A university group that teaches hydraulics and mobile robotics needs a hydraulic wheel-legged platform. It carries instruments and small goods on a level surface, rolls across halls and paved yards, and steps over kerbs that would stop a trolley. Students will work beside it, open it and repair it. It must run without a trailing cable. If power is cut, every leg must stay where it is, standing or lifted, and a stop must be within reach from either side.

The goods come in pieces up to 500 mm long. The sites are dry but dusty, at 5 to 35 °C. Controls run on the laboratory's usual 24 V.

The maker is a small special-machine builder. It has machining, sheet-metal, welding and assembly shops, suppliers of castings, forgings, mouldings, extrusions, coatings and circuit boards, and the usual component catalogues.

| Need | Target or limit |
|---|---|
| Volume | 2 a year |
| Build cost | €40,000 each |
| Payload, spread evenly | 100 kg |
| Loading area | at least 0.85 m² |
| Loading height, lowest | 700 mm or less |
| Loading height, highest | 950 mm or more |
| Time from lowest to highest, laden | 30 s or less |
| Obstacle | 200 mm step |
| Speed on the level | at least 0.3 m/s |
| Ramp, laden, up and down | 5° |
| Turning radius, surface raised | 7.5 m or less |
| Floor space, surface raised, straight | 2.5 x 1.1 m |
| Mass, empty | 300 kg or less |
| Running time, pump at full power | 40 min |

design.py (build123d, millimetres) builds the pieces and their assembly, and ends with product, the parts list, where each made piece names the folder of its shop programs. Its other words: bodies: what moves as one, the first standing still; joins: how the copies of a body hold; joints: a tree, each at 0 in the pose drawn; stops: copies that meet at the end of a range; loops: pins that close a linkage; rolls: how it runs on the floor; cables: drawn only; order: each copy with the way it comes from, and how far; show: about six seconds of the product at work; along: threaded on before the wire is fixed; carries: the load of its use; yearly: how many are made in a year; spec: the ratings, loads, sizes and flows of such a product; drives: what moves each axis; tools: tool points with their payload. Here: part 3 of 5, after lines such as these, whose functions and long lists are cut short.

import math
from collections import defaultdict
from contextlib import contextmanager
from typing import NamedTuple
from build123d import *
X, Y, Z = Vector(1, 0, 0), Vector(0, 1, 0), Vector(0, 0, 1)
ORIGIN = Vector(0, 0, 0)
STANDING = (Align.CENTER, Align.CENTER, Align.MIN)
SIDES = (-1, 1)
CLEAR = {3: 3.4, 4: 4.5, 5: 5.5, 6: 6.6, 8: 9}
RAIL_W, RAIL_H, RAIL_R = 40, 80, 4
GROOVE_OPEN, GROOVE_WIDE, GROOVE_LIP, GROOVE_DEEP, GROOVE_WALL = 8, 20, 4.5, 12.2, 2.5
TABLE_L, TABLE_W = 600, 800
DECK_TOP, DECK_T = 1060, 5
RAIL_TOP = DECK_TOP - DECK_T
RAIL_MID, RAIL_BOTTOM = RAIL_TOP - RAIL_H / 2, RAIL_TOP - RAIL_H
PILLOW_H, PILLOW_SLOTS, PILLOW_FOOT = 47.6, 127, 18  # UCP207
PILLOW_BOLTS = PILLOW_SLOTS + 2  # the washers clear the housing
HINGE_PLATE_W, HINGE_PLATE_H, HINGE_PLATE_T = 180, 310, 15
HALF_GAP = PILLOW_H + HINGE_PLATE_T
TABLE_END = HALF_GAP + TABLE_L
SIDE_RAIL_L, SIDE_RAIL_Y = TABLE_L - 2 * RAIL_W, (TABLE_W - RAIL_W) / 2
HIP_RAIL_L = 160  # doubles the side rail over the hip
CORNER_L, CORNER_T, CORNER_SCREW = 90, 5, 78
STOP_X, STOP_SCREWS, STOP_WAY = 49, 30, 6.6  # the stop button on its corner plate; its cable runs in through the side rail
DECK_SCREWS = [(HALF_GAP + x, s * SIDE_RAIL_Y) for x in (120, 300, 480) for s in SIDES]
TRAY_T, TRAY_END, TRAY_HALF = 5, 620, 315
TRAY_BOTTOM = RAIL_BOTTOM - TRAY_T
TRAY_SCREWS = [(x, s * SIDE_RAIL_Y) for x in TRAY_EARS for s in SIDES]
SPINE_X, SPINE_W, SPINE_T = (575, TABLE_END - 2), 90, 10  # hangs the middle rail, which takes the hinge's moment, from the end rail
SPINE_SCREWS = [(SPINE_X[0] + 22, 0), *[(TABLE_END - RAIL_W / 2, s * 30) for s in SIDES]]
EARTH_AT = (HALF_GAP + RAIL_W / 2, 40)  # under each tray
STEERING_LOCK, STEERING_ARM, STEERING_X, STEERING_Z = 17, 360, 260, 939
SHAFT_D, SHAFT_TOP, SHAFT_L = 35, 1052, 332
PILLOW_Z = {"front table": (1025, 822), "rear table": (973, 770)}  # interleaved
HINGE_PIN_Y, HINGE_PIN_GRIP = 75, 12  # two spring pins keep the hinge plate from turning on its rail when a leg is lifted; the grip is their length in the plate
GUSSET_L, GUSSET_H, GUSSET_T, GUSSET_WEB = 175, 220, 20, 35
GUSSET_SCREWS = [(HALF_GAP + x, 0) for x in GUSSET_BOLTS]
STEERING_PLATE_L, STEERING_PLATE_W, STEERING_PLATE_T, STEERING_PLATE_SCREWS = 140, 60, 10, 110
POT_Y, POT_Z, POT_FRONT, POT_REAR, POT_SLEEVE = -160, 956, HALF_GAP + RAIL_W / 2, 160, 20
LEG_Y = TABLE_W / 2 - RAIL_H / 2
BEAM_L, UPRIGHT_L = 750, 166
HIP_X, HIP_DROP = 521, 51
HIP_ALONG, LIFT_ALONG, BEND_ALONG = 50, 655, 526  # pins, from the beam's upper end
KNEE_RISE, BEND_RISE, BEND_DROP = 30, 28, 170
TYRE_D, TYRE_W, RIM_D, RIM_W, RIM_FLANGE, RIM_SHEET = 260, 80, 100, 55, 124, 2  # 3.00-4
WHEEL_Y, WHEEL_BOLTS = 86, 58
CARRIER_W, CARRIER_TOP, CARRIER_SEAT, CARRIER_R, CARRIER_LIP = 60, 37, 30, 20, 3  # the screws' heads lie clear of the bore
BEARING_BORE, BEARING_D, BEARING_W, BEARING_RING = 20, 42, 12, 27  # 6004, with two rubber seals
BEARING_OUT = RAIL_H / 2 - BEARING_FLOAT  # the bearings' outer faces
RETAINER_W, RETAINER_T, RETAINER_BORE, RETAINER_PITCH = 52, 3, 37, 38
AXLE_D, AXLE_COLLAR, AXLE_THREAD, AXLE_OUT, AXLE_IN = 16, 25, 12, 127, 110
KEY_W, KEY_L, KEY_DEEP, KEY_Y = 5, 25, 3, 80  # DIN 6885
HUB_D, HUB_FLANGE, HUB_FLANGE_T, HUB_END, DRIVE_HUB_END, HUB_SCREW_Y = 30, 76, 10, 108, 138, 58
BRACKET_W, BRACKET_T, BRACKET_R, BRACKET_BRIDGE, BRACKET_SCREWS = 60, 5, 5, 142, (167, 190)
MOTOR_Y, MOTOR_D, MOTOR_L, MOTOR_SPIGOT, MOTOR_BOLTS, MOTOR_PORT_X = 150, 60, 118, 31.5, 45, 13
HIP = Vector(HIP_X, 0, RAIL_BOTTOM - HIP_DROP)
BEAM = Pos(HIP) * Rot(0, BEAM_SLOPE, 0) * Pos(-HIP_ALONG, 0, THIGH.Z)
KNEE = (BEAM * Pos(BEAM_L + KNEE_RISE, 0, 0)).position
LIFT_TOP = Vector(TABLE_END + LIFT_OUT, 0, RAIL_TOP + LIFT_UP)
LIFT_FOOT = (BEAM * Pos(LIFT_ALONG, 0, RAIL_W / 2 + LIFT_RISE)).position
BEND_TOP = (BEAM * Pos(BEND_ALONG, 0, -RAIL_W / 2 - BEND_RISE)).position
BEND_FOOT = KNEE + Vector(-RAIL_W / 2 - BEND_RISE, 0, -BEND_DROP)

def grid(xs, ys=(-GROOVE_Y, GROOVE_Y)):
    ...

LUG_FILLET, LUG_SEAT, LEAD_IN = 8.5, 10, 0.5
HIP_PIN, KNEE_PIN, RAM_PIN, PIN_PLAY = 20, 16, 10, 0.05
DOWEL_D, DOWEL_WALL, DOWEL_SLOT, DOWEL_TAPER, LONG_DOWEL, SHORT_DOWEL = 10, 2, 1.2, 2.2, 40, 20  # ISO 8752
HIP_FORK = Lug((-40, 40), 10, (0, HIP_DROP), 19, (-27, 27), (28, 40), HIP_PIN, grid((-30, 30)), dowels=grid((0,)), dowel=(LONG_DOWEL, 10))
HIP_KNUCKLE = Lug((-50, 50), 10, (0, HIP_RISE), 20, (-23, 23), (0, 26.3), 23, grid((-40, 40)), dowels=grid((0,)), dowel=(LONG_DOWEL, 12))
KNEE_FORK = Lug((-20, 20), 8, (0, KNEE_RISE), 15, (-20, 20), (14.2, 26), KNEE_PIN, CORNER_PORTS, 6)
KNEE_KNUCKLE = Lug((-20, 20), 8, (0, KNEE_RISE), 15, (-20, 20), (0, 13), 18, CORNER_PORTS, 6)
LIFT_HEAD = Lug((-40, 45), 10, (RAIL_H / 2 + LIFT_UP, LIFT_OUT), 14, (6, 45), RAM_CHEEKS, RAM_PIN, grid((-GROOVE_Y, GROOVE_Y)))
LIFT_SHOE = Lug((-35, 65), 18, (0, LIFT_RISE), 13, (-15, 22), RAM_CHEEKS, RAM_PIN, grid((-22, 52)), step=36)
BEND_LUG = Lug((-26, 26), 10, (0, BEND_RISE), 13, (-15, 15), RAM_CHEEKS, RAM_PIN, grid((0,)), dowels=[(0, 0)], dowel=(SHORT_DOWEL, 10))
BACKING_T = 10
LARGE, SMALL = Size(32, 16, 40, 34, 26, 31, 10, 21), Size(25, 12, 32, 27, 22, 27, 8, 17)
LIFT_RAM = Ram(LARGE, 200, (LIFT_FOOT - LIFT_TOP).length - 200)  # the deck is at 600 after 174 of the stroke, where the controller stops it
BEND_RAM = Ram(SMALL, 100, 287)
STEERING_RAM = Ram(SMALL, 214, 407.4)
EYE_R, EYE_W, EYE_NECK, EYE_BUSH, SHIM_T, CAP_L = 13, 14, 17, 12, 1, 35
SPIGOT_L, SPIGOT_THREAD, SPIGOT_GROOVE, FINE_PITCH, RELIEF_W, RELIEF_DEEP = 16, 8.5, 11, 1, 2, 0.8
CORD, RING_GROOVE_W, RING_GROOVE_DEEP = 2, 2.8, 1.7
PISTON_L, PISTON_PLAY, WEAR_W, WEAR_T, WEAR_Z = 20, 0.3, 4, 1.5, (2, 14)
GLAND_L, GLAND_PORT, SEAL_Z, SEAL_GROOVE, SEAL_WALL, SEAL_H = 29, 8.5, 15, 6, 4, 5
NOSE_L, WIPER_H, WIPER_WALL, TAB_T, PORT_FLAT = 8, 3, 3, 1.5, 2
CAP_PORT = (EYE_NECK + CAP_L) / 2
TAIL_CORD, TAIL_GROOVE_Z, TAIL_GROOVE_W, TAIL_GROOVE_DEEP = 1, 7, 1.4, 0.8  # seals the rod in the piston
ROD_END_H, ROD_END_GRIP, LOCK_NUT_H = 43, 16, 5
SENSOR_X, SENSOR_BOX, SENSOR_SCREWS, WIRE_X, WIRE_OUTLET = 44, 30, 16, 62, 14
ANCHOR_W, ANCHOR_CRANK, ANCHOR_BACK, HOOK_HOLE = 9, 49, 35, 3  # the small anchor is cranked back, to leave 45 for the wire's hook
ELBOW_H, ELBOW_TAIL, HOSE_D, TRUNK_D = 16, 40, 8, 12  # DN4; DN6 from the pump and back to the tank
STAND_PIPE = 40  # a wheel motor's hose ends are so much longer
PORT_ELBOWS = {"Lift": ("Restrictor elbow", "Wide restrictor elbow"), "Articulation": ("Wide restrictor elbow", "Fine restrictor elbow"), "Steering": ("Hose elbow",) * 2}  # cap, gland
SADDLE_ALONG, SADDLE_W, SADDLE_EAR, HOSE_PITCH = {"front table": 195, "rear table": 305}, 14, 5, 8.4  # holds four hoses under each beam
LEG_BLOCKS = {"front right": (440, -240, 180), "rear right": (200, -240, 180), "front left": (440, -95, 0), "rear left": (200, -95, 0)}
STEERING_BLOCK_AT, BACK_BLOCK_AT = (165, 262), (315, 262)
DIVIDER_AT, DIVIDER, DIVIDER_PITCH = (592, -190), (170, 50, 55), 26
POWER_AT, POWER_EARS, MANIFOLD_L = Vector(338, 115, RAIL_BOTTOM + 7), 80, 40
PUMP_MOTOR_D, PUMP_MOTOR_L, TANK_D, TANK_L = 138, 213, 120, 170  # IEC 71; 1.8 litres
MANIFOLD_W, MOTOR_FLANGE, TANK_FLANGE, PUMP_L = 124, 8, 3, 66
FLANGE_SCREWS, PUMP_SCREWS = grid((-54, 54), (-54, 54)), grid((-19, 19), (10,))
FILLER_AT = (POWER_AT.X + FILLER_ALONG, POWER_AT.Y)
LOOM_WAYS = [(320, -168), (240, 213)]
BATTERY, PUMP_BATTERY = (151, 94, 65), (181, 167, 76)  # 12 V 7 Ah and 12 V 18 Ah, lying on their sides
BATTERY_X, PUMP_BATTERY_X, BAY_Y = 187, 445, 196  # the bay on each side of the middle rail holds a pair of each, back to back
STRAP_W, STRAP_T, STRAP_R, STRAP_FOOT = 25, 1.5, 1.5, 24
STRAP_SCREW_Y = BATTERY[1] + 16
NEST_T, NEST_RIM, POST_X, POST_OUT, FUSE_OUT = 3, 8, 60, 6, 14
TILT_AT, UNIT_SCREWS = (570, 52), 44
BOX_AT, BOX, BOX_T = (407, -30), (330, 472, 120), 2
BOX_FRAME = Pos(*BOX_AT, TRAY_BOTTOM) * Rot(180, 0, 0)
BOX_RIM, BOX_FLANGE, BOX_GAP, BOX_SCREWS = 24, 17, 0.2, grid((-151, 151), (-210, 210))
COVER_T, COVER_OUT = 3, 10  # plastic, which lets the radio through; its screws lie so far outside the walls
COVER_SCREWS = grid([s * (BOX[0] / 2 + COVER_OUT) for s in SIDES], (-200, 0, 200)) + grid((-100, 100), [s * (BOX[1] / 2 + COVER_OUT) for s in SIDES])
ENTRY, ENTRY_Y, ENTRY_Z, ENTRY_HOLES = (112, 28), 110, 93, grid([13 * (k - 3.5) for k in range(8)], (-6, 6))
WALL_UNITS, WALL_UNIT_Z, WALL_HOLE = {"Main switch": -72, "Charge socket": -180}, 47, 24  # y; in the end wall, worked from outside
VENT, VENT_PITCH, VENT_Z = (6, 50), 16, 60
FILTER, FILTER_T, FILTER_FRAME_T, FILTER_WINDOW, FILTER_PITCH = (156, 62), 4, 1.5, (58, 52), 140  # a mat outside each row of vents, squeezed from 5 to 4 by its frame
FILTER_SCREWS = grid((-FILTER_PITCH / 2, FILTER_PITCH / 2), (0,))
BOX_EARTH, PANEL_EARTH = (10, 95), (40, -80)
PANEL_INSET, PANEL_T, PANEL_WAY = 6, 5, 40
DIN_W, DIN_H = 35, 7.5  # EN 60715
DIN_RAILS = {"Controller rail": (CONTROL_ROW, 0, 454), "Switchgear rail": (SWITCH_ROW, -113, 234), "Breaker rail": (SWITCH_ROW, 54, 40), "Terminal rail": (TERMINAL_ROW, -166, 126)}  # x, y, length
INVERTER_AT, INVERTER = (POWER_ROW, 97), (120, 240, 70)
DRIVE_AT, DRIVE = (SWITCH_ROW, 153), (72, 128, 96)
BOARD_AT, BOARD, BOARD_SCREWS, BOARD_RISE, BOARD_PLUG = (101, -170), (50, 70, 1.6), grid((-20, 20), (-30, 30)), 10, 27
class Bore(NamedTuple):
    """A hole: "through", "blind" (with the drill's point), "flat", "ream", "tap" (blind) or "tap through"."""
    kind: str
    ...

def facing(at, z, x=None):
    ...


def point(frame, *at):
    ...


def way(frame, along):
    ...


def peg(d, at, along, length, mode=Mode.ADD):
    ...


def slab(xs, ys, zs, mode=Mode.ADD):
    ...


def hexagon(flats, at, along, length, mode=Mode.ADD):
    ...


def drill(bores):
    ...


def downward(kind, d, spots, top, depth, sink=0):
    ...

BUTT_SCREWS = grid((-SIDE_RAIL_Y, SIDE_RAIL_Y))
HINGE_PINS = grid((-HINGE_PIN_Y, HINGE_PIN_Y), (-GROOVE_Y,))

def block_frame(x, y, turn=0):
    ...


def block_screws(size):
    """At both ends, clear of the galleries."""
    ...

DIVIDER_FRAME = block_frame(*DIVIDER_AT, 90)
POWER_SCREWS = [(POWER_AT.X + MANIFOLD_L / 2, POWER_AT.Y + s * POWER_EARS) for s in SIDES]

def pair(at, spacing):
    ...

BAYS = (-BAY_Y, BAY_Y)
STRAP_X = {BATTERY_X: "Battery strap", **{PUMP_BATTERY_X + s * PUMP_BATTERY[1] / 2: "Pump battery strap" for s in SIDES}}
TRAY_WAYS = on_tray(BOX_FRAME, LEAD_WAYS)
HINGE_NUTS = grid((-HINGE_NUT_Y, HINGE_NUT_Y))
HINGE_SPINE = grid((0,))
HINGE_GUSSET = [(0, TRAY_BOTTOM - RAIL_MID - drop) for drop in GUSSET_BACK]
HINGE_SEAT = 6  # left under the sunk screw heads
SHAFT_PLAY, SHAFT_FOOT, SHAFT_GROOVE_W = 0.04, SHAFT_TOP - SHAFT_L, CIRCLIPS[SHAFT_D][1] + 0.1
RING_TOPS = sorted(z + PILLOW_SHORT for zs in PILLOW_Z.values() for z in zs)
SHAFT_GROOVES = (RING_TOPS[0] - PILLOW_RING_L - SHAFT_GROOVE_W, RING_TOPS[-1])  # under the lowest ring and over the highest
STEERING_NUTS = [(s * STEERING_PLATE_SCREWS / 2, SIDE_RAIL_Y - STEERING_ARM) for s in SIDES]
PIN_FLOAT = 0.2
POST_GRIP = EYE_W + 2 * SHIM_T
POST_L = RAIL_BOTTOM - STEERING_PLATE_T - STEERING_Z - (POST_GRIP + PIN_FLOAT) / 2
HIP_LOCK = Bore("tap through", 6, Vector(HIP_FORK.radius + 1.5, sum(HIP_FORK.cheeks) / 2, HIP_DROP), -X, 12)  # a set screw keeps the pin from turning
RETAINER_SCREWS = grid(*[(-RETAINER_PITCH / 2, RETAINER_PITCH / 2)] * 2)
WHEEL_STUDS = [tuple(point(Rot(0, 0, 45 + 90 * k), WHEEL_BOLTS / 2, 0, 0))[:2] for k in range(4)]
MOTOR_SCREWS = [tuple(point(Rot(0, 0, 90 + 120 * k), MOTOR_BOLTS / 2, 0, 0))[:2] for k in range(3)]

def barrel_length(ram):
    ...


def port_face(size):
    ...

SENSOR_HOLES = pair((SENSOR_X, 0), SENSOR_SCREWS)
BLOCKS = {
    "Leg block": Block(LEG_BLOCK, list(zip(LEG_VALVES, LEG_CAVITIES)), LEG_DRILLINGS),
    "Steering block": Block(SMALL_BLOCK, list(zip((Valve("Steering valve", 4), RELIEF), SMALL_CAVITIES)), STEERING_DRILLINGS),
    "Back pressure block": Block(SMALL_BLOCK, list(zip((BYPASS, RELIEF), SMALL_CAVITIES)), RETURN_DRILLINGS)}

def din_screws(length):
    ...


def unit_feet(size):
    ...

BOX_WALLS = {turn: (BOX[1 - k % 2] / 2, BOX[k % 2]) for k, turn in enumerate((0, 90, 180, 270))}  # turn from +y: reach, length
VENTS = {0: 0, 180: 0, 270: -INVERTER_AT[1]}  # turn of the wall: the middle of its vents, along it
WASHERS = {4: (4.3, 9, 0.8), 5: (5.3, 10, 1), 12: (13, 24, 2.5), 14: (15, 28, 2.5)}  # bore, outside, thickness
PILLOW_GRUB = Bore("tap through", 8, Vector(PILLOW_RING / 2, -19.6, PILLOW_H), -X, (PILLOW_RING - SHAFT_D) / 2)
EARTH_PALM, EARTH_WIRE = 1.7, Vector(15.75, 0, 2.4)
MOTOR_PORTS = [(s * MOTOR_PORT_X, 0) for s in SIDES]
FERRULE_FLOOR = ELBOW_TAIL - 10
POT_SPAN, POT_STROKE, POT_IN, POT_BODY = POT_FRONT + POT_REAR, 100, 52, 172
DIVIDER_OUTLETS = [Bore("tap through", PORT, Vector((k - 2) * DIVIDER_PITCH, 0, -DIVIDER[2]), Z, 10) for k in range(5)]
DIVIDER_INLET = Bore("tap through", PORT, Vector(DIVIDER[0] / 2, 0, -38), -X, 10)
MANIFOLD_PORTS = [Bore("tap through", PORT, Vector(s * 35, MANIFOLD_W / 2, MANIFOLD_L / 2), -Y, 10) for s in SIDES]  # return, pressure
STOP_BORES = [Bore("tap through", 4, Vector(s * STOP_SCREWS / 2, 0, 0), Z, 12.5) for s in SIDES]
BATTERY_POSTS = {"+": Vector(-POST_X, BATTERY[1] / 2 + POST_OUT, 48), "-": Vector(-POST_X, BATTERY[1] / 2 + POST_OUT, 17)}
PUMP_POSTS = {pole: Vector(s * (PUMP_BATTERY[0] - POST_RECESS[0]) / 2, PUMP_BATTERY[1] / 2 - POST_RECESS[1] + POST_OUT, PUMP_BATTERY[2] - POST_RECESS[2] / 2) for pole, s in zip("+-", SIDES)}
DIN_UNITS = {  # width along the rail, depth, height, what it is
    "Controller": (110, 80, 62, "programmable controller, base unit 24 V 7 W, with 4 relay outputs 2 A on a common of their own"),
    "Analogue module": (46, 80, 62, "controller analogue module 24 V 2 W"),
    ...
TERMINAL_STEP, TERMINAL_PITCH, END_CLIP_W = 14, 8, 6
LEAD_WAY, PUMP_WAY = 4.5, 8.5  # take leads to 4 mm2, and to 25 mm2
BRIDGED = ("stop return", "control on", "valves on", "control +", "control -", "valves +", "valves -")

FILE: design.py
POLES = {  # name and width of each pole along the rail. A pole has a way on each side, and poles of one name are bridged
    "Contactor": [("coil", 9), ("valves", 18), ("pump", 18)],
    "Fuse block": [("control", 18), ("valves", 18), ("pump", 36)],
    "Distribution block": [("pump", 12)] * 3,
    "Earth terminals": [("earth", 8)] * 4,
    "Terminal row": [("stop link", 6), *[(name, 6) for name in BRIDGED for _ in SIDES], *[(f"charge {bank}", 8) for bank in ("control", "valves", "pump")]]}
CONTROLLER_WAYS = {"+": (1, -6), "-": (1, -5), "relay common": (1, -4), "steering": (1, -3), "back pressure": (1, -2), "coil return": (1, -1), "drive": (1, 0),
                   "stop": (-1, -5), "board": (-1, -3), "radio": (-1, 2)}  # side, number


def poles(unit):
    """Each pole's name and place along the rail. Where they have no names, they are numbered from the middle."""
    count = DIN_UNITS[unit][0] // TERMINAL_PITCH - 1
    names, widths = zip(*POLES.get(unit, [(k - count // 2, TERMINAL_PITCH) for k in range(count)]))
    return [(name, sum(widths[:k]) + (widths[k] - sum(widths)) / 2) for k, name in enumerate(names)]


def on_din_rail(width, depth, height):
    slab((-depth / 2, depth / 2), (-width / 2, width / 2), (3, DIN_H + height))
    slab((-DIN_W / 2, DIN_W / 2), (-width, width), (DIN_H - 1, DIN_H), Mode.SUBTRACT)  # hooks under the rail's lips
    slab((-14.5, 14.5), (-width, width), (0, DIN_H - 1), Mode.SUBTRACT)


def make_end_clip():
    with BuildPart() as clip:
        on_din_rail(END_CLIP_W, 44, 26)
    return clip.part


def make_din_unit(name):
    width, depth, height, _ = DIN_UNITS[name]
    with BuildPart() as unit:
        on_din_rail(width, depth, height)
        for s in SIDES:  # a row of terminals on each side
            slab((s * (depth / 2 - 12), s * depth), (-width, width), (DIN_H + height - TERMINAL_STEP, DIN_H + height), Mode.SUBTRACT)
            for pole, along in poles(name):
                size = PUMP_WAY if pole == "pump" else LEAD_WAY
                with Locations((s * (depth / 2 - 6), along, DIN_H + height - TERMINAL_STEP)):
                    Box(size, size, 4, mode=Mode.SUBTRACT)
    return unit.part


def make_finned_unit(size):
    with BuildPart() as unit:
        Box(*size, align=STANDING)
        Box(20, size[1] + 24, 2, align=STANDING)
        with Locations((0, 0, size[2])):
            with GridLocations(10, 0, size[0] // 10 - 1, 1):
                Box(5, size[1] - 30, 10, mode=Mode.SUBTRACT)
        drill(downward("through", CLEAR[4], unit_feet(size), 2, 2))
    return unit.part


TILT_H, SWITCH, SOCKET = 22, (64, 60, 65), (30, 56, 35)


def make_inclinometer():
    with BuildPart() as sensor:
        Box(36, UNIT_SCREWS - 10, TILT_H, align=STANDING)
        Box(36, UNIT_SCREWS + 12, 4, align=STANDING)
        drill(downward("through", CLEAR[4], pair((0, 0), UNIT_SCREWS), 4, 4))
    return sensor.part


SWITCH_BORES = [Bore("tap through", 4, Vector(x, y, 0), Z, 13) for x, y in pair((0, 0), UNIT_SCREWS)]


def make_main_switch():
    with BuildPart() as switch:
        Box(*SWITCH, align=STANDING)
        peg(22, ORIGIN, -Z, 14)
        slab((-10, 10), (-3.5, 3.5), (-28, -14))  # grip
        drill(SWITCH_BORES)
    return switch.part


def make_charge_socket():
    with BuildPart() as socket:
        Box(*SOCKET, align=STANDING)
        peg(22, ORIGIN, -Z, 14)
        peg(17, Z * -14, Z, 11, Mode.SUBTRACT)
        drill(SWITCH_BORES)
    return socket.part


def make_board_standoff():
    with BuildPart() as standoff:
        hexagon(5.5, ORIGIN, Z, BOARD_RISE)
        peg(3, ORIGIN, -Z, 6)
        peg(3, Z * BOARD_RISE, -Z, 7, Mode.SUBTRACT)
    return standoff.part


# ---------------------------------------------------------------- assembly: each copy's place, body and step

PLACES, BODIES, FRAMES = defaultdict(list), defaultdict(list), {}
ORDER, JOINS, JOINTS, LOOPS, STOPS, DRIVES = [], [], [], [], [], []
BENCH = [ORDER]
FRONT, REAR = "front table", "rear table"
TABLES = {FRONT: Location(), REAR: Rot(0, 0, 180)}
BODIES[FRONT] = []
OVER = Rot(180, 0, 0)


def listed(vector):
    return [round(v, 4) + 0.0 for v in vector]


def place(name, frame, body):
    PLACES[name].append(frame)
    copy = f"{name}-{len(PLACES[name])}"
    BODIES[body].append(copy)
    FRAMES[copy] = frame
    return copy


def step(copies, coming, travel):
    BENCH[-1].append({"put": copies, "from": listed(coming), "travel": travel})


def put(name, frame, body, coming=Z, travel=40):
    """Places a copy, which comes from that side of its own frame."""
    copy = place(name, frame, body)
    step([copy], way(frame, coming), travel)
    return copy


def put_all(name, frame, spots, z, body, travel=80):
    copies = [place(name, frame * Pos(x, y, z), body) for x, y in spots]
    step(copies, way(frame, Z), travel)
    return copies


def fit(name, frame, body, into, how="press", coming=Z, travel=40):
    copy = put(name, frame, body, coming, travel)
    JOINS.append([copy, into, how])
    return copy


@contextmanager
def built_aside(name, coming, travel):
    steps = []
    BENCH.append(steps)
    yield
    BENCH.pop()
    BENCH[-1].append({"group": name, "steps": steps})
    step(["@" + name], coming, travel)


def slot_nuts(face, spots, body, groove=X, d=8, travel=760):
    """Slides nuts along the grooves under the face z = 0, from the side that groove points to."""
    turn = Rot(0, 0, math.degrees(math.atan2(groove.Y, groove.X)))
    step([place(f"Slot nut M{d}", face * Pos(x, y, -GROOVE_LIP) * turn, body) for x, y in spots], way(face, groove), travel)


def bolt_on(name, lug, face, body, screw="Cap screw M8x20"):
    copy = put(name, face, body, Z, 80)
    put_all(screw, face, lug.screws, min(lug.plate, LUG_SEAT), body)
    return copy


def dowel(lug, face, body, profiles):
    """Drives the bracket's spring pins, each into its profile."""
    length, inside = lug.dowel
    return [fit(f"Spring pin {DOWEL_D}x{length}", face * Pos(x, y, inside), body, profile, travel=80) for (x, y), profile in zip(lug.dowels, profiles)]


def pin_on(name, lug, face, body, profiles):
    """The bracket is drawn down over the pins by its screws."""
    pins, copy = dowel(lug, face, body, profiles), bolt_on(name, lug, face, body)
    JOINS.extend([pin, copy, "press"] for pin in pins)
    return copy


def pin_frame(lug, face):
    return face * Pos(lug.pin[0], 0, lug.pin[1])


def pin_in(name, lug, face, body):
    head = pin_frame(lug, face) * Pos(0, lug.cheeks[1], 0) * Rot(90, 0, 0)
    pin = put(name, head, body, -Z, 2 * lug.cheeks[1] + 10)
    clip = put(f"Circlip {lug.bore}", head * Pos(0, 0, 2 * lug.cheeks[1] + PIN_FLOAT + 0.05), body, Z, 10)
    if lug is HIP_FORK:
        JOINS.append([clip, pin, "snap"])


def bushes(name, lug, face, body, knuckle):
    for s in SIDES:
        fit(name, pin_frame(lug, face) * Pos(0, s * lug.cheeks[1], 0) * Rot(-90 * s, 0, 0), body, knuckle)


def hose_fitting(frame, at, out, tail, body, name="Hose elbow"):
    """Returns the frame of the hose's end, with x along the hose."""
    seat = frame * facing(at, out, tail)
    put(name, seat, body, Z, 12)
    return seat * Pos(0, 0, ELBOW_H)


def hinge(name, on, moves, frame, span=None):
    JOINTS.append({"name": name, "type": "hinge", "on": on, "moves": moves, "at": listed(frame.position), "axis": listed(way(frame, Y))})
    if span:
        JOINTS[-1]["range"] = [round(v, 2) for v in sorted(span)]


def corner(a, b, opposite):
    """The angle between two sides of a triangle."""
    return math.degrees(math.acos((a * a + b * b - opposite * opposite) / (2 * a * b)))


def swings(ram, pivot, top, foot):
    """How far the link and the barrel turn from the drawn pose, at both ends of the stroke."""
    fixed, moving, drawn = (top - pivot).length, (foot - pivot).length, (foot - top).length
    ends = (ram.closed, ram.closed + ram.stroke)
    return [corner(fixed, moving, n) - corner(fixed, moving, drawn) for n in ends], [corner(fixed, n, moving) - corner(fixed, drawn, moving) for n in ends]


BAR, FLOW = 35, 0.8e6 / 60  # each circuit: bar at the cylinder, mm3 a second
TRAPPED_BAR = 120  # the check valves' thermal relief. The laden machine on two diagonal legs, with the deck at 600, puts 80 behind them
HOSE_ENDS, SENSORS, WIRES = {}, {}, []


def build_cylinder(name, kind, ram, frame, length, on, pulls, coming, span, tails):
    """The cap's pin is the frame's origin, on the body "on"; the rod's pin is on the body "pulls"."""
    size, barrel_body, rod_body = ram.size, name + " barrel", name + " rod"
    bore = "Large" if size is LARGE else "Small"
    out, forward = length - ram.closed, way(frame, Z)
    piston_at = frame * Pos(0, 0, CAP_L + SPIGOT_L + out)
    gland_at = frame * Pos(0, 0, CAP_L + barrel_length(ram))
    nose_at = gland_at * Pos(0, 0, GLAND_L + TAB_T)
    eye_at = frame * Pos(0, 0, length)
    tab_at = eye_at * Pos(0, 0, -ROD_END_H - TAB_T)
    sensed, ring_z = ram is not STEERING_RAM, SPIGOT_GROOVE + RING_GROOVE_W / 2
    with built_aside(name + " cylinder", coming, 120):
        tube = put(kind + " barrel", frame * Pos(0, 0, CAP_L), barrel_body)
        with built_aside(name + " piston", -forward, length + 20):
            rod = put(kind + " rod", piston_at * Pos(0, 0, PISTON_L), rod_body)
            put(bore + " tail ring", piston_at * Pos(0, 0, PISTON_L - TAIL_GROOVE_Z - TAIL_GROOVE_W / 2), rod_body, -Z)
            head = put(bore + " piston", piston_at, rod_body, -Z)
            put(f"Locking nut M{size.piston_thread}", piston_at * OVER, rod_body)
            put(bore + " piston seal", piston_at * Pos(0, 0, PISTON_L / 2), rod_body, -Z)
            for z, side in zip(WEAR_Z, (-Z, Z)):
                put(bore + " wear ring", piston_at * Pos(0, 0, z), rod_body, side, length)
        with built_aside(name + " cap", -forward, 40):
            back = put(bore + " cap", frame, barrel_body)
            fit("Eye bush", frame * Pos(0, 6, 0) * Rot(90, 0, 0), barrel_body, back, coming=-Z)
            put(bore + " O-ring", frame * Pos(0, 0, CAP_L + ring_z), barrel_body)
        with built_aside(name + " gland", forward, ram.stroke + 100):
            front = put(bore + " gland", gland_at, barrel_body)
            put(bore + " O-ring", gland_at * Pos(0, 0, -ring_z), barrel_body, -Z)
            put(bore + " rod seal", gland_at * Pos(0, 0, SEAL_Z + SEAL_GROOVE + 0.2) * OVER, barrel_body, -Z)
            HOSE_ENDS[name, "B"] = hose_fitting(gland_at, Vector(port_face(size), 0, GLAND_PORT), X, tails[1], barrel_body, PORT_ELBOWS[kind][1])
            put(bore + " wire anchor" if sensed else "Gland shim", gland_at * Pos(0, 0, GLAND_L), barrel_body)
            guide = put(bore + " nose", nose_at, barrel_body)
            fit(bore + " wiper", nose_at * Pos(0, 0, NOSE_L - WIPER_H), barrel_body, guide)
        put("Jam nut M10", tab_at * Pos(0, 0, TAB_T * (not sensed) - LOCK_NUT_H), rod_body)
        if sensed:
            with built_aside(name + " sensor", forward, 40):
                put("Sensor tab", tab_at, rod_body)
                put("Draw wire sensor", tab_at * Pos(0, 0, TAB_T), rod_body)
                put_all("Cap screw M3x8", tab_at * OVER, SENSOR_HOLES, 0, rod_body)
            SENSORS[name] = tab_at * Pos(0, 0, TAB_T)
            WIRES.append((rod_body, SENSORS[name] * Pos(WIRE_X, 0, -WIRE_OUTLET), barrel_body, gland_at * Pos(WIRE_X, 0, GLAND_L - ANCHOR_BACK * (size is SMALL))))
        step([place("Rod end", eye_at, rod_body), place("Rod end ball", eye_at, pulls)], forward, 40)
        for eye, holder, shim in ((frame, on, "Eye shim"), (eye_at, pulls, "Eye spacer" if sensed else "Eye shim")):
            for s in SIDES:
                put(shim, eye * facing(Y * s * EYE_W / 2, Y * s), holder, Z, 15)
        HOSE_ENDS[name, "A"] = hose_fitting(frame, Vector(port_face(size), 0, CAP_PORT), X, tails[0], barrel_body, PORT_ELBOWS[kind][0])
    FRAMES[name] = frame
    hinge(name + " swing", on, barrel_body, frame, span)
    travel = [round(-out, 3), round(ram.stroke - out, 3)]
    JOINTS.append({"name": name, "type": "slide", "on": barrel_body, "moves": rod_body, "at": listed(nose_at.position), "axis": listed(forward), "range": travel})
    STOPS.extend({"joint": name, "at": at, "between": [head, end]} for at, end in zip(travel, (back, front)))
    LOOPS.append({"between": [rod_body, pulls], "at": listed(eye_at.position), "axis": listed(way(frame, Y))})
    full, annulus = (math.pi / 4 * (size.bore**2 - d**2) for d in (0, size.rod))
    working = full if ram is LIFT_RAM else annulus  # a lift cylinder bears its load pushing; the others must also pull theirs
    fed = full + annulus * (ram is STEERING_RAM)  # the steering cylinders share one flow
    drive = {"rated": round(BAR / 10 * working), "peak": round(BAR / 10 * full), "speed": round(FLOW / fed)}
    DRIVES.append({"joint": name, "by": [tube, rod], **drive, "brake": ram is not STEERING_RAM})  # the brake is oil, shut in by a pilot-operated check valve


def between(leg, top, foot, ports):
    """A cylinder's frame from pin to pin, its ports on the side of the leg's x that ports gives."""
    along = (foot - top).normalized()
    return leg * facing(top, along, Vector(-along.Z, 0, along.X) * ports), (foot - top).length

def build_wheel_unit(name, axle):
    """The frame lies on the axle, with +y inboard."""
    body, wheels = name + " upright", name + " wheels"
    inboard, outboard = axle * Rot(-90, 0, 0), axle * Rot(90, 0, 0)
    side = axle * facing(Y * RAIL_H / 2, Y, Z)
    slot_nuts(side, [(z, 0) for z in BRACKET_SCREWS], body, -X, travel=200)
    carrier = put("Axle carrier", axle, body, -Z)
    put_all("Cap screw M8x25", axle * OVER, grid((0,)), -CARRIER_SEAT, body)
    for x, y in grid((0,)):
        fit("Carrier plug", axle * OVER * Pos(x, y, CARRIER_W / 2), body, carrier, travel=20)
    with built_aside(name + " axle", way(outboard, Z), 200):
        shaft = put("Axle", outboard, wheels)
        for end in (outboard, inboard):
            seat = end * Pos(0, 0, BEARING_OUT - BEARING_W)
            rings = [place("Bearing outer ring", seat, body), place("Bearing inner ring", seat, wheels)]
            step(rings, way(end, Z), 120)
            JOINS.append([rings[1], shaft, "press"])
    put("Bearing retainer", outboard * Pos(0, 0, RAIL_H / 2), body, Z, 100)
    put_all("Cap screw M4x10", outboard, RETAINER_SCREWS, RAIL_H / 2 + RETAINER_T, body)
    for end, hub_name in ((outboard, "Wheel hub"), (inboard, "Drive hub")):
        put("Key", end * facing(Vector(AXLE_D / 2 - KEY_DEEP, 0, KEY_Y), X, Z), wheels)
        put(hub_name, end, wheels, Z, 100)
        if end is inboard:
            put("Set screw M6x6", end * facing(Vector(-AXLE_D / 2 - 5.985, 0, HUB_SCREW_Y), -X, Z), wheels, Z, 10)
        else:
            put("Washer M12", end * Pos(0, 0, HUB_END), wheels)
            put("Locking nut M12", end * Pos(0, 0, HUB_END + WASHERS[12][2]), wheels)
        centre = end * Pos(0, 0, WHEEL_Y)
        step([place("Rim", centre, wheels), place("Tyre", centre, wheels)], way(end, Z), 120)
        put_all("Hex bolt M8x12", centre, WHEEL_STUDS, RIM_SHEET, wheels)
    motor = axle * facing(Y * MOTOR_Y, Y, X) * Rot(0, 0, 180)
    with built_aside(name + " motor", way(axle, Y), 130):
        put("Motor bracket", axle, body)
        parts = [place("Wheel motor", motor, body), place("Wheel motor shaft", inboard * Pos(0, 0, MOTOR_Y), wheels)]
        step(parts, way(axle, Y), 60)
        put_all("Cap screw M6x16", motor * Rot(0, 180, 0), MOTOR_SCREWS, BRACKET_T, body)
        for line, (x, y) in zip("AB", MOTOR_PORTS):
            HOSE_ENDS[name + " drive", line] = hose_fitting(motor, Vector(x, y, MOTOR_L), Z, Y, body, "Long hose elbow") * Pos(STAND_PIPE, 0, 0)
    put_all("Cap screw M8x16", side, [(z, 0) for z in BRACKET_SCREWS], BRACKET_T, body)
    FRAMES[name + " axle"] = axle
    hinge(name + " drive", body, wheels, Pos(axle.position))
    # 32 cm3 at 35 bar and 0.8 l/min, less a fifth for friction. There is no friction brake: the back pressure holds the wheels back downhill and the shut valve stops them,
    # but parked on a slope they creep and must be chocked
    DRIVES.append({"joint": name + " drive", "by": parts, "rated": 14, "peak": 15, "speed": 150})


def leg_frame(table, side):
    return TABLES[table] * Pos(0, side * LEG_Y, 0)


def hip_face(table, side):
    return leg_frame(table, side) * Pos(HIP_X, 0, RAIL_BOTTOM) * OVER


def lift_face(table, side):
    return leg_frame(table, side) * facing(Vector(TABLE_END, 0, RAIL_MID), X, Z)


def build_leg(name, table, side):
    leg, body, foot = leg_frame(table, side), name + " beam", name + " upright"
    beam = leg * BEAM
    knuckle_face, shoe_face = (beam * Pos(along, 0, RAIL_W / 2) for along in (HIP_ALONG, LIFT_ALONG))
    lug_face, saddle_face = (beam * Pos(along, 0, -RAIL_W / 2) * OVER for along in (BEND_ALONG, SADDLE_ALONG[table]))
    end_face = beam * facing(X * BEAM_L, X, -Z)
    top_face = leg * Pos(KNEE) * Pos(0, 0, -KNEE_RISE)
    back_face = leg * facing(BEND_FOOT + X * BEND_RISE, -X, Z)
    bend, bend_length = between(leg, BEND_TOP, BEND_FOOT, -1)
    lift, lift_length = between(leg, LIFT_TOP, LIFT_FOOT, 1)
    hip_span, lift_span = swings(LIFT_RAM, HIP, LIFT_TOP, LIFT_FOOT)
    knee_span, bend_span = swings(BEND_RAM, KNEE, BEND_TOP, BEND_FOOT)
    FRAMES[name], FRAMES[body] = leg, beam
    hinge(name + " hip", table, body, leg * Pos(HIP), hip_span)
    hinge(name + " knee", body, foot, leg * Pos(KNEE), [-v for v in knee_span])
    with built_aside(name + " leg", -Z, 80):
        profile = put("Leg beam", beam * facing(ORIGIN, X, -Z), body)
        slot_nuts(lug_face, BEND_LUG.screws, body, -X)
        slot_nuts(saddle_face, grid((0,)), body, -X, 5)
        put("Hose saddle", saddle_face, body)
        put_all("Cap screw M5x16", saddle_face, grid((0,)), SADDLE_EAR, body)
        slot_nuts(knuckle_face, HIP_KNUCKLE.screws, body)
        bushes("Hip bush", HIP_KNUCKLE, knuckle_face, body, pin_on("Hip knuckle", HIP_KNUCKLE, knuckle_face, body, [profile] * 2))
        fit("Profile end cap", beam * facing(ORIGIN, -X, Z), body, profile, travel=20)
        put("Backing plate", shoe_face * Pos(0, 0, -RAIL_W - BACKING_T), body, -Z)
        bolt_on("Lift shoe", LIFT_SHOE, shoe_face, body, "Cap screw M8x60")
        pin_on("Articulation lug", BEND_LUG, lug_face, body, [profile])
        bolt_on("Knee fork", KNEE_FORK, end_face, body, "Cap screw M6x25")
        with built_aside(name + " foot", way(leg, X - Z).normalized(), 80):
            upright = put("Upright", top_face * Pos(0, 0, -UPRIGHT_L), foot)
            slot_nuts(back_face, BEND_LUG.screws, foot, X, travel=200)
            pin_on("Articulation lug", BEND_LUG, back_face, foot, [upright])
            build_wheel_unit(name, top_face * Pos(0, 0, -UPRIGHT_L - CARRIER_TOP) * Rot(0, 0, 90 + 90 * side))
            bushes("Knee bush", KNEE_KNUCKLE, top_face, foot, bolt_on("Knee knuckle", KNEE_KNUCKLE, top_face, foot, "Cap screw M6x25"))
        pin_in("Knee pin", KNEE_FORK, end_face * Rot(0, 0, 90 - 90 * side), body)
        build_cylinder(name + " articulation", "Articulation", BEND_RAM, bend, bend_length, body, foot, way(bend, X), bend_span, (-Z, -Z))
        pin_in("Cylinder pin", BEND_LUG, lug_face, body)
        pin_in("Cylinder pin", BEND_LUG, back_face, foot)
    pin_in("Hip pin", HIP_FORK, hip_face(table, side) * Rot(0, 0, 90 + 90 * side), table)
    put("Set screw M6x8", hip_face(table, side) * facing(Vector((HIP_PIN - PIN_PLAY) / 2 + 8, HIP_LOCK.at.Y, HIP_DROP), X), table, Z, 60)
    build_cylinder(name + " lift", "Lift", LIFT_RAM, lift, lift_length, table, body, way(lift, X), lift_span, ((Z + Y * side).normalized(), -Z))
    pin_in("Cylinder pin", LIFT_HEAD, lift_face(table, side), table)
    pin_in("Cylinder pin", LIFT_SHOE, shoe_face, body)


DOWN = -Z
LOOMED = {}


def build_block(name, piece, frame):
    """Screws a block under the tray, and its valves in from above."""
    block = BLOCKS[piece]
    with built_aside(name + " block", -Z, 80):
        put(piece, frame, FRONT)
        for port in sorted(block.drillings, key=lambda port: bool(port.hose)):  # plugs before elbows
            if port.hose:
                HOSE_ENDS[f"{name} {port.hose[0]}", port.hose[1]] = hose_fitting(frame, port.at, port.out, port.tail, FRONT, port.takes)
            else:
                copy = put(port.takes, frame * facing(port.at, port.out), FRONT, Z, 12)
                if port.takes == "Pressure transducer":
                    SENSORS[name + " pressure"] = FRAMES[copy]
    put_all("Cap screw M8x20", frame, block_screws(block.size), TRAY_T, FRONT)
    step([place(valve.piece, frame * Pos(x, y, 0) * Rot(0, 0, 180 * (y > 0)), FRONT) for valve, (x, y) in block.valves], Z, 100)
    LOOMED[name] = frame


POWER_FRAME = facing(POWER_AT, X, -Y)


EARTHS = {}


def earth(name, frame, body):
    """The anodising is taken off under the lug."""
    EARTHS[name] = frame
    put("Earth lug", frame, body)
    put("Washer M5", frame * Pos(0, 0, EARTH_PALM), body)
    put("Cap screw M5x8", frame * Pos(0, 0, EARTH_PALM + WASHERS[5][2]), body)


def lay_tray(name, body, ways):
    tray = TABLES[body] * Pos(0, 0, TRAY_BOTTOM)
    put(name, tray, body)
    put_all("Grommet", tray, ways, 0, body, 20)
    earth(body, tray * facing(Vector(*EARTH_AT), -Z, Y), body)


def build_hydraulics():
    lay_tray("Hydraulic tray", FRONT, LOOM_WAYS)
    with built_aside("power unit", Z, 150):
        put("Pump manifold", POWER_FRAME, FRONT)
        step([place(name, POWER_FRAME, FRONT) for name in ("Pump motor", "Pump rotor")], -X, 100)
        put_all("Cap screw M6x20", POWER_FRAME * OVER, FLANGE_SCREWS, MOTOR_FLANGE, FRONT, 230)
        put("Gear pump", POWER_FRAME, FRONT)
        put_all("Cap screw M6x80", POWER_FRAME, PUMP_SCREWS, MANIFOLD_L + PUMP_L, FRONT, 150)
        put("Oil tank", POWER_FRAME, FRONT, Z, TANK_L)
        put_all("Cap screw M6x16", POWER_FRAME, FLANGE_SCREWS, MANIFOLD_L + TANK_FLANGE, FRONT, TANK_L + 20)
    put_all("Cap screw M8x20", Pos(0, 0, TRAY_BOTTOM) * OVER, [(x, -y) for x, y in POWER_SCREWS], 0, FRONT)
    for line, port in zip("PT", MANIFOLD_PORTS[::-1]):
        HOSE_ENDS["pump", line] = hose_fitting(POWER_FRAME, port.at, Y, Z if line == "P" else Z + X, FRONT, "Trunk elbow" if line == "P" else "Trunk tee")
    for name, at in LEG_BLOCKS.items():
        build_block(name, "Leg block", block_frame(*at))
    build_block("steering", "Steering block", block_frame(*STEERING_BLOCK_AT))
    build_block("back pressure", "Back pressure block", block_frame(*BACK_BLOCK_AT))
    with built_aside("divider", -Z, 80):
        put("Flow divider", DIVIDER_FRAME, FRONT)
        HOSE_ENDS["divider", "P"] = hose_fitting(DIVIDER_FRAME, DIVIDER_INLET.at, X, DOWN, FRONT, "Trunk elbow")
        for k, port in enumerate(DIVIDER_OUTLETS):
            HOSE_ENDS["divider", k] = hose_fitting(DIVIDER_FRAME, port.at, DOWN, Y, FRONT)
    put_all("Cap screw M8x20", DIVIDER_FRAME, block_screws(DIVIDER), TRAY_T, FRONT)


UNITS, BATTERIES, PUMP_BATTERIES = defaultdict(list), [], []
DIN_ROWS = {"Controller rail": [*["Output module"] * 2, "Large output module", *["Analogue module"] * 3, "Controller", "Radio module"],
            "Switchgear rail": ["Contactor", "Fuse block", *["Distribution block"] * 2, "Earth terminals"], "Breaker rail": ["Breaker"], "Terminal rail": ["Terminal row"]}
REAR_TRAY, CABINET = TABLES[REAR] * Pos(0, 0, RAIL_BOTTOM), TABLES[REAR] * BOX_FRAME
PANEL = CABINET * Pos(0, 0, BOX_T + PANEL_T)


def build_panel():
    put("Panel", PANEL * Pos(0, 0, -PANEL_T), REAR)
    for row, (x, y, length) in DIN_RAILS.items():
        din = put(row, PANEL * Pos(x, y, 0), REAR)
        put_all("Washer M4", PANEL * Pos(x, y, 0), din_screws(length), 1, REAR)
        put_all("Cap screw M4x6", PANEL * Pos(x, y, 0), din_screws(length), 1 + WASHERS[4][2], REAR)
        y -= sum(DIN_UNITS[name][0] for name in DIN_ROWS[row]) / 2
        fit("End clip", PANEL * Pos(x, y - END_CLIP_W / 2, 0), REAR, din, "clamp", -Y, 20)
        for name in DIN_ROWS[row]:
            UNITS[name].append(PANEL * Pos(x, y + DIN_UNITS[name][0] / 2, 0))
            put(name, UNITS[name][-1], REAR, Y, length)
            y += DIN_UNITS[name][0]
        fit("End clip", PANEL * Pos(x, y + END_CLIP_W / 2, 0), REAR, din, "clamp", Y, 20)
    for name, at, size in (("Inverter", INVERTER_AT, INVERTER), ("Frequency drive", DRIVE_AT, DRIVE)):
        put(name, PANEL * Pos(*at), REAR, Z, 120)
        put_all("Cap screw M4x6", PANEL * Pos(*at), unit_feet(size), 2, REAR, 120)
    earth("panel", PANEL * Pos(*PANEL_EARTH) * Rot(0, 0, 90), REAR)
    put_all("Board standoff", PANEL * Pos(*BOARD_AT), BOARD_SCREWS, 0, REAR)
    put("Sensor supply board", PANEL * Pos(*BOARD_AT, BOARD_RISE), REAR, Z, 100)
    put_all("Cap screw M3x8", PANEL * Pos(*BOARD_AT), BOARD_SCREWS, BOARD_RISE + BOARD[2], REAR)


def build_switch_box():
    """Every unit faces the cover: with that off, terminals, fuses and breaker lie open from below."""
    inner_x = BOX[0] / 2 - BOX_T
    stud = CABINET * facing(Vector(-inner_x, *BOX_EARTH), X, -Y)
    with built_aside("switch box", -Z, 60):
        box = put("Switch box", CABINET, REAR)
        for x, y in COVER_SCREWS:
            fit("Clinch nut M4", CABINET * Pos(x, y, BOX[2] - BOX_T) * OVER, REAR, box, travel=10)
        fit("Clinch nut M5", stud * Pos(0, 0, -BOX_T) * OVER, REAR, box, travel=10)
        for s in SIDES:
            put("Entry plate", CABINET * facing(Vector(-inner_x, s * ENTRY_Y, ENTRY_Z), -X, Y), REAR, Z, 20)
        for turn, along in VENTS.items():
            vent = CABINET * Rot(0, 0, turn) * facing(Vector(along, BOX_WALLS[turn][0], VENT_Z), Y, X)
            for x, y in FILTER_SCREWS:
                fit("Clinch nut M4", vent * Pos(x, y, -BOX_T) * OVER, REAR, box, travel=10)
            put("Filter mat", vent, REAR, Z, 20)
            put("Filter frame", vent * Pos(0, 0, FILTER_T), REAR, Z, 20)
            put_all("Cap screw M4x10", vent, FILTER_SCREWS, FILTER_T + FILTER_FRAME_T, REAR, 20)
    with built_aside("panel", -Z, BOX[2] + 20):
        build_panel()
    put_all("Washer M5", PANEL, BOX_SCREWS, 0, REAR, BOX[2])
    put_all("Cap screw M5x12", PANEL, BOX_SCREWS, WASHERS[5][2], REAR, BOX[2])
    earth("box", stud, REAR)
    for name, y in WALL_UNITS.items():
        seat = CABINET * facing(Vector(inner_x, y, WALL_UNIT_Z), -X, Z)
        UNITS[name].append(seat)
        BENCH[-1].append({"put": [place(name, seat, REAR)], "path": [listed(way(seat, Z) * 32), listed(way(seat, X) * BOX[2])]})
        put_all("Cap screw M4x10", seat * OVER, pair((0, 0), UNIT_SCREWS), BOX_T, REAR)


def build_electrics():
    lay_tray("Battery tray", REAR, TRAY_WAYS)
    put("Inclinometer", REAR_TRAY * Pos(*TILT_AT), REAR)
    put_all("Cap screw M4x8", REAR_TRAY * Pos(*TILT_AT), pair((0, 0), UNIT_SCREWS), 4, REAR)
    build_switch_box()
    for y in BAYS:
        bay = REAR_TRAY * Pos(0, y, 0)
        put("Battery nest", bay, REAR)
        for name, frames, x, size, posts, turns in (("Battery", BATTERIES, BATTERY_X, BATTERY, BATTERY_POSTS, (0, 180)), ("Pump battery", PUMP_BATTERIES, PUMP_BATTERY_X, PUMP_BATTERY, PUMP_POSTS, (90, -90))):
            for turn in turns:
                frames.append(bay * Pos(x, 0, 0) * Rot(0, 0, turn) * Pos(0, size[1] / 2, 0))
                fit("Battery fuse", frames[-1] * Pos(posts["+"] - BATTERY_POSTS["+"]), REAR, put(name, frames[-1], REAR, Z, 80), coming=Y, travel=12)
        for x, name in STRAP_X.items():
            put(name, bay * Pos(x, 0, NEST_T), REAR, Z, 80)
            put_all("Cap screw M5x10", bay * Pos(x, 0, NEST_T), pair((0, 0), 2 * STRAP_SCREW_Y), STRAP_T, REAR)


LEGS = {"front right": (FRONT, -1), "front left": (FRONT, 1), "rear left": (REAR, -1), "rear right": (REAR, 1)}
PILLOWS, STOP_BUTTONS = [], {}


def steering_face(table, side):
    """The frame of a steering plate's underside, +y toward the table's side."""
    return TABLES[table] * Pos(STEERING_X, side * STEERING_ARM, RAIL_BOTTOM - STEERING_PLATE_T) * Rot(0, 0, 90 - 90 * side)


def build_table(body, fill):
    table = TABLES[body]
    top, under = table * Pos(0, 0, RAIL_TOP), table * Pos(0, 0, RAIL_BOTTOM) * OVER
    hinge_face = table * facing(Vector(HALF_GAP, 0, RAIL_MID), -X, -Y)

    def lengthwise(name, x, y):
        return put(name, table * facing(Vector(x, y, RAIL_MID), X, Y), body, Z, 700)

    def across(name, x):
        return put(name, table * facing(Vector(x, -TABLE_W / 2, RAIL_MID), Y, -X), body, -X, 60)

    hinge_rail = across("Hinge rail", HALF_GAP + RAIL_W / 2)
    slot_nuts(hinge_face, HINGE_NUTS, body, travel=500)
    lengthwise("Middle rail", HALF_GAP + RAIL_W, 0)
    over_hip = {}
    for s in SIDES:
        side_rail = lengthwise("Side rail", HALF_GAP + RAIL_W, s * SIDE_RAIL_Y)
        if s < 0:
            fit("Cable sleeve", table * facing(Vector(HALF_GAP + STOP_X, -TABLE_W / 2 - CORNER_T, RAIL_MID), Y), body, side_rail, coming=-Z, travel=50)
        over_hip[s] = [side_rail, lengthwise("Hip rail", TABLE_END - RAIL_W - HIP_RAIL_L, s * (SIDE_RAIL_Y - RAIL_W))][::s]
        outside = table * facing(Vector(0, s * TABLE_W / 2, RAIL_MID), Y * s, X)
        slot_nuts(outside, grid((HALF_GAP + CORNER_SCREW, TABLE_END - CORNER_SCREW)), body)
    put_all("Cap screw M8x40", hinge_face, BUTT_SCREWS, -GROOVE_DEEP, body)
    slot_nuts(top, DECK_SCREWS, body, d=5)
    steering_nuts = [(STEERING_X + x, s * SIDE_RAIL_Y) for x, _ in STEERING_NUTS for s in SIDES]
    slot_nuts(under, TRAY_SCREWS + SPINE_SCREWS[:1] + steering_nuts + [(HIP_X + x, s * LEG_Y + y) for x, y in HIP_FORK.screws for s in SIDES], body)
    across("End rail", TABLE_END - RAIL_W / 2)
    slot_nuts(under, SPINE_SCREWS[1:], body, Y, travel=500)
    for s in SIDES:
        bolt_on("Lift head", LIFT_HEAD, lift_face(body, s), body, "Cap screw M8x65")
        pin_on("Hip fork", HIP_FORK, hip_face(body, s), body, over_hip[s])
        for x, inward in ((HALF_GAP, X), (TABLE_END, -X)):
            seat = table * facing(Vector(x, s * TABLE_W / 2, RAIL_MID), Y * s, inward)
            upright = way(seat, Y).Z > 0
            if (x, s) == (HALF_GAP, -1):
                with built_aside(body + " stop", way(seat, Z), 40):
                    put("Stop plate", seat, body)
                    STOP_BUTTONS[body] = seat * Pos(STOP_X, 0, CORNER_T)
                    step([place(name, STOP_BUTTONS[body], body) for name in ("Stop base", "Stop button")], way(seat, Z), 20)
                    put_all("Countersunk screw M4x16", seat * OVER, [(STOP_X + bore.at.X, 0) for bore in STOP_BORES], 0, body)
            else:
                put("Corner plate", seat if upright else seat * Pos(0, 0, CORNER_T) * OVER, body, Z if upright else -Z)
            put_all("Button screw M8x16", seat, grid((RAIL_W / 2, CORNER_SCREW)), CORNER_T, body)
        with built_aside(f"{body} post {s + 2}", -Z, 40):
            put("Steering plate", steering_face(body, s), body)
            put("Steering post", steering_face(body, s) * OVER * Pos(0, 0, POST_L), body)
            put("Countersunk screw M8x20", steering_face(body, s) * Pos(0, 0, STEERING_PLATE_T), body)
        put_all("Cap screw M8x20", steering_face(body, s) * Rot(0, 180, 0), STEERING_NUTS, 0, body)
    with built_aside(body + " tray", -Z, 300):
        fill()
    put_all("Cap screw M8x16", under, TRAY_SCREWS, TRAY_T, body, 20)
    put("Spine plate", under * Pos(0, 0, TRAY_T), body, X, 100)
    put_all("Cap screw M8x25", under, SPINE_SCREWS, TRAY_T + SPINE_T, body)
    put("Gusset", table * facing(Vector(HALF_GAP, GUSSET_T / 2, TRAY_BOTTOM), -Y, X), body, -X, 250)
    put_all("Cap screw M8x90", top, GUSSET_SCREWS, -GROOVE_DEEP, body, 120)
    pins = [fit(f"Spring pin {DOWEL_D}x{LONG_DOWEL}", hinge_face * Pos(x, y, HINGE_PIN_GRIP), body, hinge_rail, travel=80) for x, y in HINGE_PINS]
    hinge_plate = put("Hinge plate", hinge_face, body)
    JOINS.extend([pin, hinge_plate, "press"] for pin in pins)
    put_all("Cap screw M8x16", hinge_face, HINGE_NUTS, HINGE_SEAT, body)
    put_all("Cap screw M8x65", hinge_face, HINGE_SPINE, HINGE_SEAT, body)
    put_all("Cap screw M8x25", hinge_face, HINGE_GUSSET, HINGE_SEAT, body)
    for z in PILLOW_Z[body]:
        foot = hinge_face * Pos(0, z - RAIL_MID, HINGE_PLATE_T)
        PILLOWS.append(foot)
        step([place("Pillow block", foot, body), place("Pillow block outer ring", foot, body), place("Pillow block inner ring", foot, FRONT)], way(foot, Z), 40)
        put_all("Washer M14", foot, grid((-PILLOW_BOLTS / 2, PILLOW_BOLTS / 2), (0,)), PILLOW_FOOT, body)
        put_all("Hex bolt M14x35", foot, grid((-PILLOW_BOLTS / 2, PILLOW_BOLTS / 2), (0,)), PILLOW_FOOT + WASHERS[14][2], body)
    for name, (carrier, side) in LEGS.items():
        if carrier == body:
            build_leg(name, body, side)


def build_steering():
    for z in RING_TOPS[::2]:
        put("Hinge spacer", Pos(0, 0, z + 0.05), FRONT, Y, 150)
    shaft = put("Hinge shaft", Pos(0, 0, SHAFT_FOOT), FRONT, Z, SHAFT_L + 20)
    for z, coming in zip(SHAFT_GROOVES, (-Z, Z)):
        fit("Circlip 35", Pos(0, 0, z + 0.05), FRONT, shaft, "snap", coming)
    for foot in PILLOWS:
        put("Set screw M8x6", foot * facing(Vector((SHAFT_D - SHAFT_PLAY) / 2 + 6, PILLOW_GRUB.at.Y, PILLOW_H), X), FRONT, Z, 100)
    for name, s in (("right steering", -1), ("left steering", 1)):
        frame = facing(Vector(-STEERING_X, s * STEERING_ARM, STEERING_Z), X, Y * -s)
        build_cylinder(name, "Steering", STEERING_RAM, frame, 2 * STEERING_X, REAR, FRONT, -Z, (-STEERING_LOCK / 2 - 0.2, STEERING_LOCK / 2 + 0.2), (Y * s, Y * s))
    for body in TABLES:
        for s in SIDES:
            put("Circlip 10", steering_face(body, s) * OVER * Pos(0, 0, POST_L + POST_GRIP + PIN_FLOAT + 0.05), body, Z, 10)
    pot = FRAMES["potentiometer"] = facing(Vector(-POT_REAR, POT_Y, POT_Z), X, Y)
    parts = [place("Steering potentiometer", pot, "potentiometer"), place("Steering potentiometer rod", pot * Pos(0, 0, POT_SPAN), "potentiometer rod")]
    step(parts, -Z, 30)
    for body, x in ((FRONT, POT_FRONT), (REAR, -POT_REAR)):
        seat = Pos(x, POT_Y, TRAY_BOTTOM) * OVER
        put("Pivot sleeve", seat, body)
        put("Washer M5", seat * Pos(0, 0, POT_SLEEVE), body)
        put("Button screw M5x25", seat * Pos(0, 0, POT_SLEEVE + WASHERS[5][2]), body)
    hinge("potentiometer swing", REAR, "potentiometer", pot, (-10, 10))
    JOINTS.append({"name": "potentiometer", "type": "slide", "on": "potentiometer", "moves": "potentiometer rod",
                   "at": listed(pot.position), "axis": [1, 0, 0], "range": [-POT_IN, POT_STROKE - POT_IN]})
    LOOPS.append({"between": ["potentiometer rod", FRONT], "at": [POT_FRONT, POT_Y, POT_Z], "axis": [0, 0, 1]})


hinge("steering", FRONT, REAR, Pos(0, 0, STEERING_Z) * Rot(90, 0, 0), (-STEERING_LOCK, STEERING_LOCK))
build_table(FRONT, build_hydraulics)
with built_aside("rear half", -X, 200):
    build_table(REAR, build_electrics)
build_steering()
for body, table in TABLES.items():
    put("Deck sheet", table * Pos(0, 0, RAIL_TOP), body)
    put("Hatch plug", table * Pos(*FILLER_AT, RAIL_TOP), body, Z, 20)
    put_all("Countersunk screw M5x16", table, DECK_SCREWS, DECK_TOP, body)
put("Box cover", CABINET * Pos(0, 0, BOX[2]), REAR)
put_all("Cap screw M4x8", CABINET, COVER_SCREWS, BOX[2] + COVER_T, REAR, 20)


# ---------------------------------------------------------------- hoses and cables: corners, rounded as widely as they allow. Runs under the tables

CABLES = []
HOSE, TRUNK, DRAW_WIRE = (HOSE_D, "black rubber", 300), (TRUNK_D, "black rubber", 300), (0.6, "stainless steel", 0)  # diameter, finish, widest bend
BLACK_LEAD, RED_LEAD, SENSOR_CABLE = (3, "black plastic", 12), (3, "red plastic", 12), (3, "black plastic", 40)
LEAD, LOOM, EARTH_LEAD = (4, "black plastic", 20), (6, "black plastic", 24), (3, "green plastic", 20)
STOP_CORE = (2, "black plastic", 12)
POWER_LEAD = {"+": (4, "red plastic", 14), "-": (4, "black plastic", 14)}  # 2.5 and 4 mm2
PUMP_LEAD = {"+": (8, "red plastic", 26), "-": (8, "black plastic", 26)}  # 16 mm2
TIERS = [864 - 9 * k for k in range(9)]  # heights of the runs under the front table
PANEL_RUNS = [PANEL.position.Z - 48 - 4 * k for k in range(16)]  # and between the panel and the cover
LANE_Y, BATTERY_GAP, OVER_POSTS = 76, 6, 74  # battery leads: where they reach the lane by the middle rail, how far from a battery's end, how high over a neighbour's lead


def lay(kind, *corners):
    """Each corner is (body, point); a bend moves with the body of its corner."""
    runs = [b[1] - a[1] for a, b in zip(corners, corners[1:])]
    needs = [0, *[math.tan(math.radians(a.get_angle(b) / 2)) + 1e-6 for a, b in zip(runs, runs[1:])], 0]
    radii = [run.length / (needs[k] + needs[k + 1] + 1e-6) for k, run in enumerate(runs)]
    backs = [0, *[need * min(a, b, kind[2]) for need, a, b in zip(needs[1:], radii, radii[1:])], 0]
    through = []
    for k, run in enumerate(runs):
        along, behind, body = run.normalized(), corners[k][0], corners[k + 1 if k else 0][0]
        first, last = corners[k][1] + along * backs[k], corners[k + 1][1] - along * backs[k + 1]
        stations = [(behind, first), (body, last)] if (last - first).length > 3 else [(body, last if k == len(runs) - 1 else first)]
        through += [[on, [round(v, 1) for v in p], listed(along)] for on, p in stations]
    through[-1][0] = corners[-1][0]
    CABLES.append({"d": kind[0], "finish": kind[1], "through": through})


def spots(body, frame=Location(), hand=1):
    return lambda x, y, z: (body, point(frame, x, hand * y, z))


fore, aft, inside, boxed = spots(FRONT), spots(REAR), spots(REAR, TABLES[REAR]), spots(REAR, PANEL)


def hose(start, end, *corners, kind=HOSE):
    """Both ends lie in their ferrules."""
    (first, a), (last, b) = start, end
    lay(kind, (first, point(a, ELBOW_TAIL, 0, 0)), *corners, (last, point(b, ELBOW_TAIL, 0, 0)))
    through = CABLES[-1]["through"]
    through.insert(0, [first, listed(point(a, FERRULE_FLOOR, 0, 0)), through[0][2]])
    through.append([last, listed(point(b, FERRULE_FLOOR, 0, 0)), through[-1][2]])


def port(name, line, body=FRONT, turn=0):
    return body, HOSE_ENDS[name, line] * Rot(0, 0, turn)


def ahead(end, length):
    return end[0], point(end[1], ELBOW_TAIL + length, 0, 0)


def level(corner_, z):
    body, p = corner_
    return body, Vector(p.X, p.Y, z)


def below(end, z):
    return level(ahead(end, 0), z)


def terminal(unit, side, name, copy=0, nth=0):
    """A screw terminal of a rail unit; side 1 is toward the table's end."""
    _, depth, height, _ = DIN_UNITS[unit]
    along = [y for called, y in poles(unit) if called == name][nth]
    return REAR, point(UNITS[unit][copy], side * (depth / 2 - 6), along, DIN_H + height - TERMINAL_STEP - 2)


def pole(unit, name, way_number, copy=0):
    """A way of the poles of that name; the odd ones lie toward the table's end."""
    return terminal(unit, SIDES[way_number % 2], name, copy, way_number // 2)


def row_way(name, way_number):
    return pole("Terminal row", name, way_number)


def pump_way(sign, way_number):
    """The first distribution block is the pump batteries' plus, the second their minus."""
    return pole("Distribution block", "pump", way_number, "+-".index(sign))


def controller(name):
    return terminal("Controller", *CONTROLLER_WAYS[name])


def onto(end, z):
    return level(end, z), end

def entry(side, hole):
    """The way in through a hole of an entry plate."""
    along, down = ENTRY_HOLES[hole]
    return [(REAR, point(CABINET, x - BOX[0] / 2, side * ENTRY_Y + along, ENTRY_Z + down)) for x in (-45, -8, 8, 30)]


def enter(kind, corners, way_in, end):
    lay(kind, *corners, *way_in, *onto(end, way_in[0][1].Z))


def over_hinge(hand, y, z):
    """Passes close to the hinge in a bow, which gives the slack for full lock."""
    return [spots(FRONT, hand=hand)(150, y, z - 20), spots(REAR, hand=hand)(-10, y - 20, z - 115)]
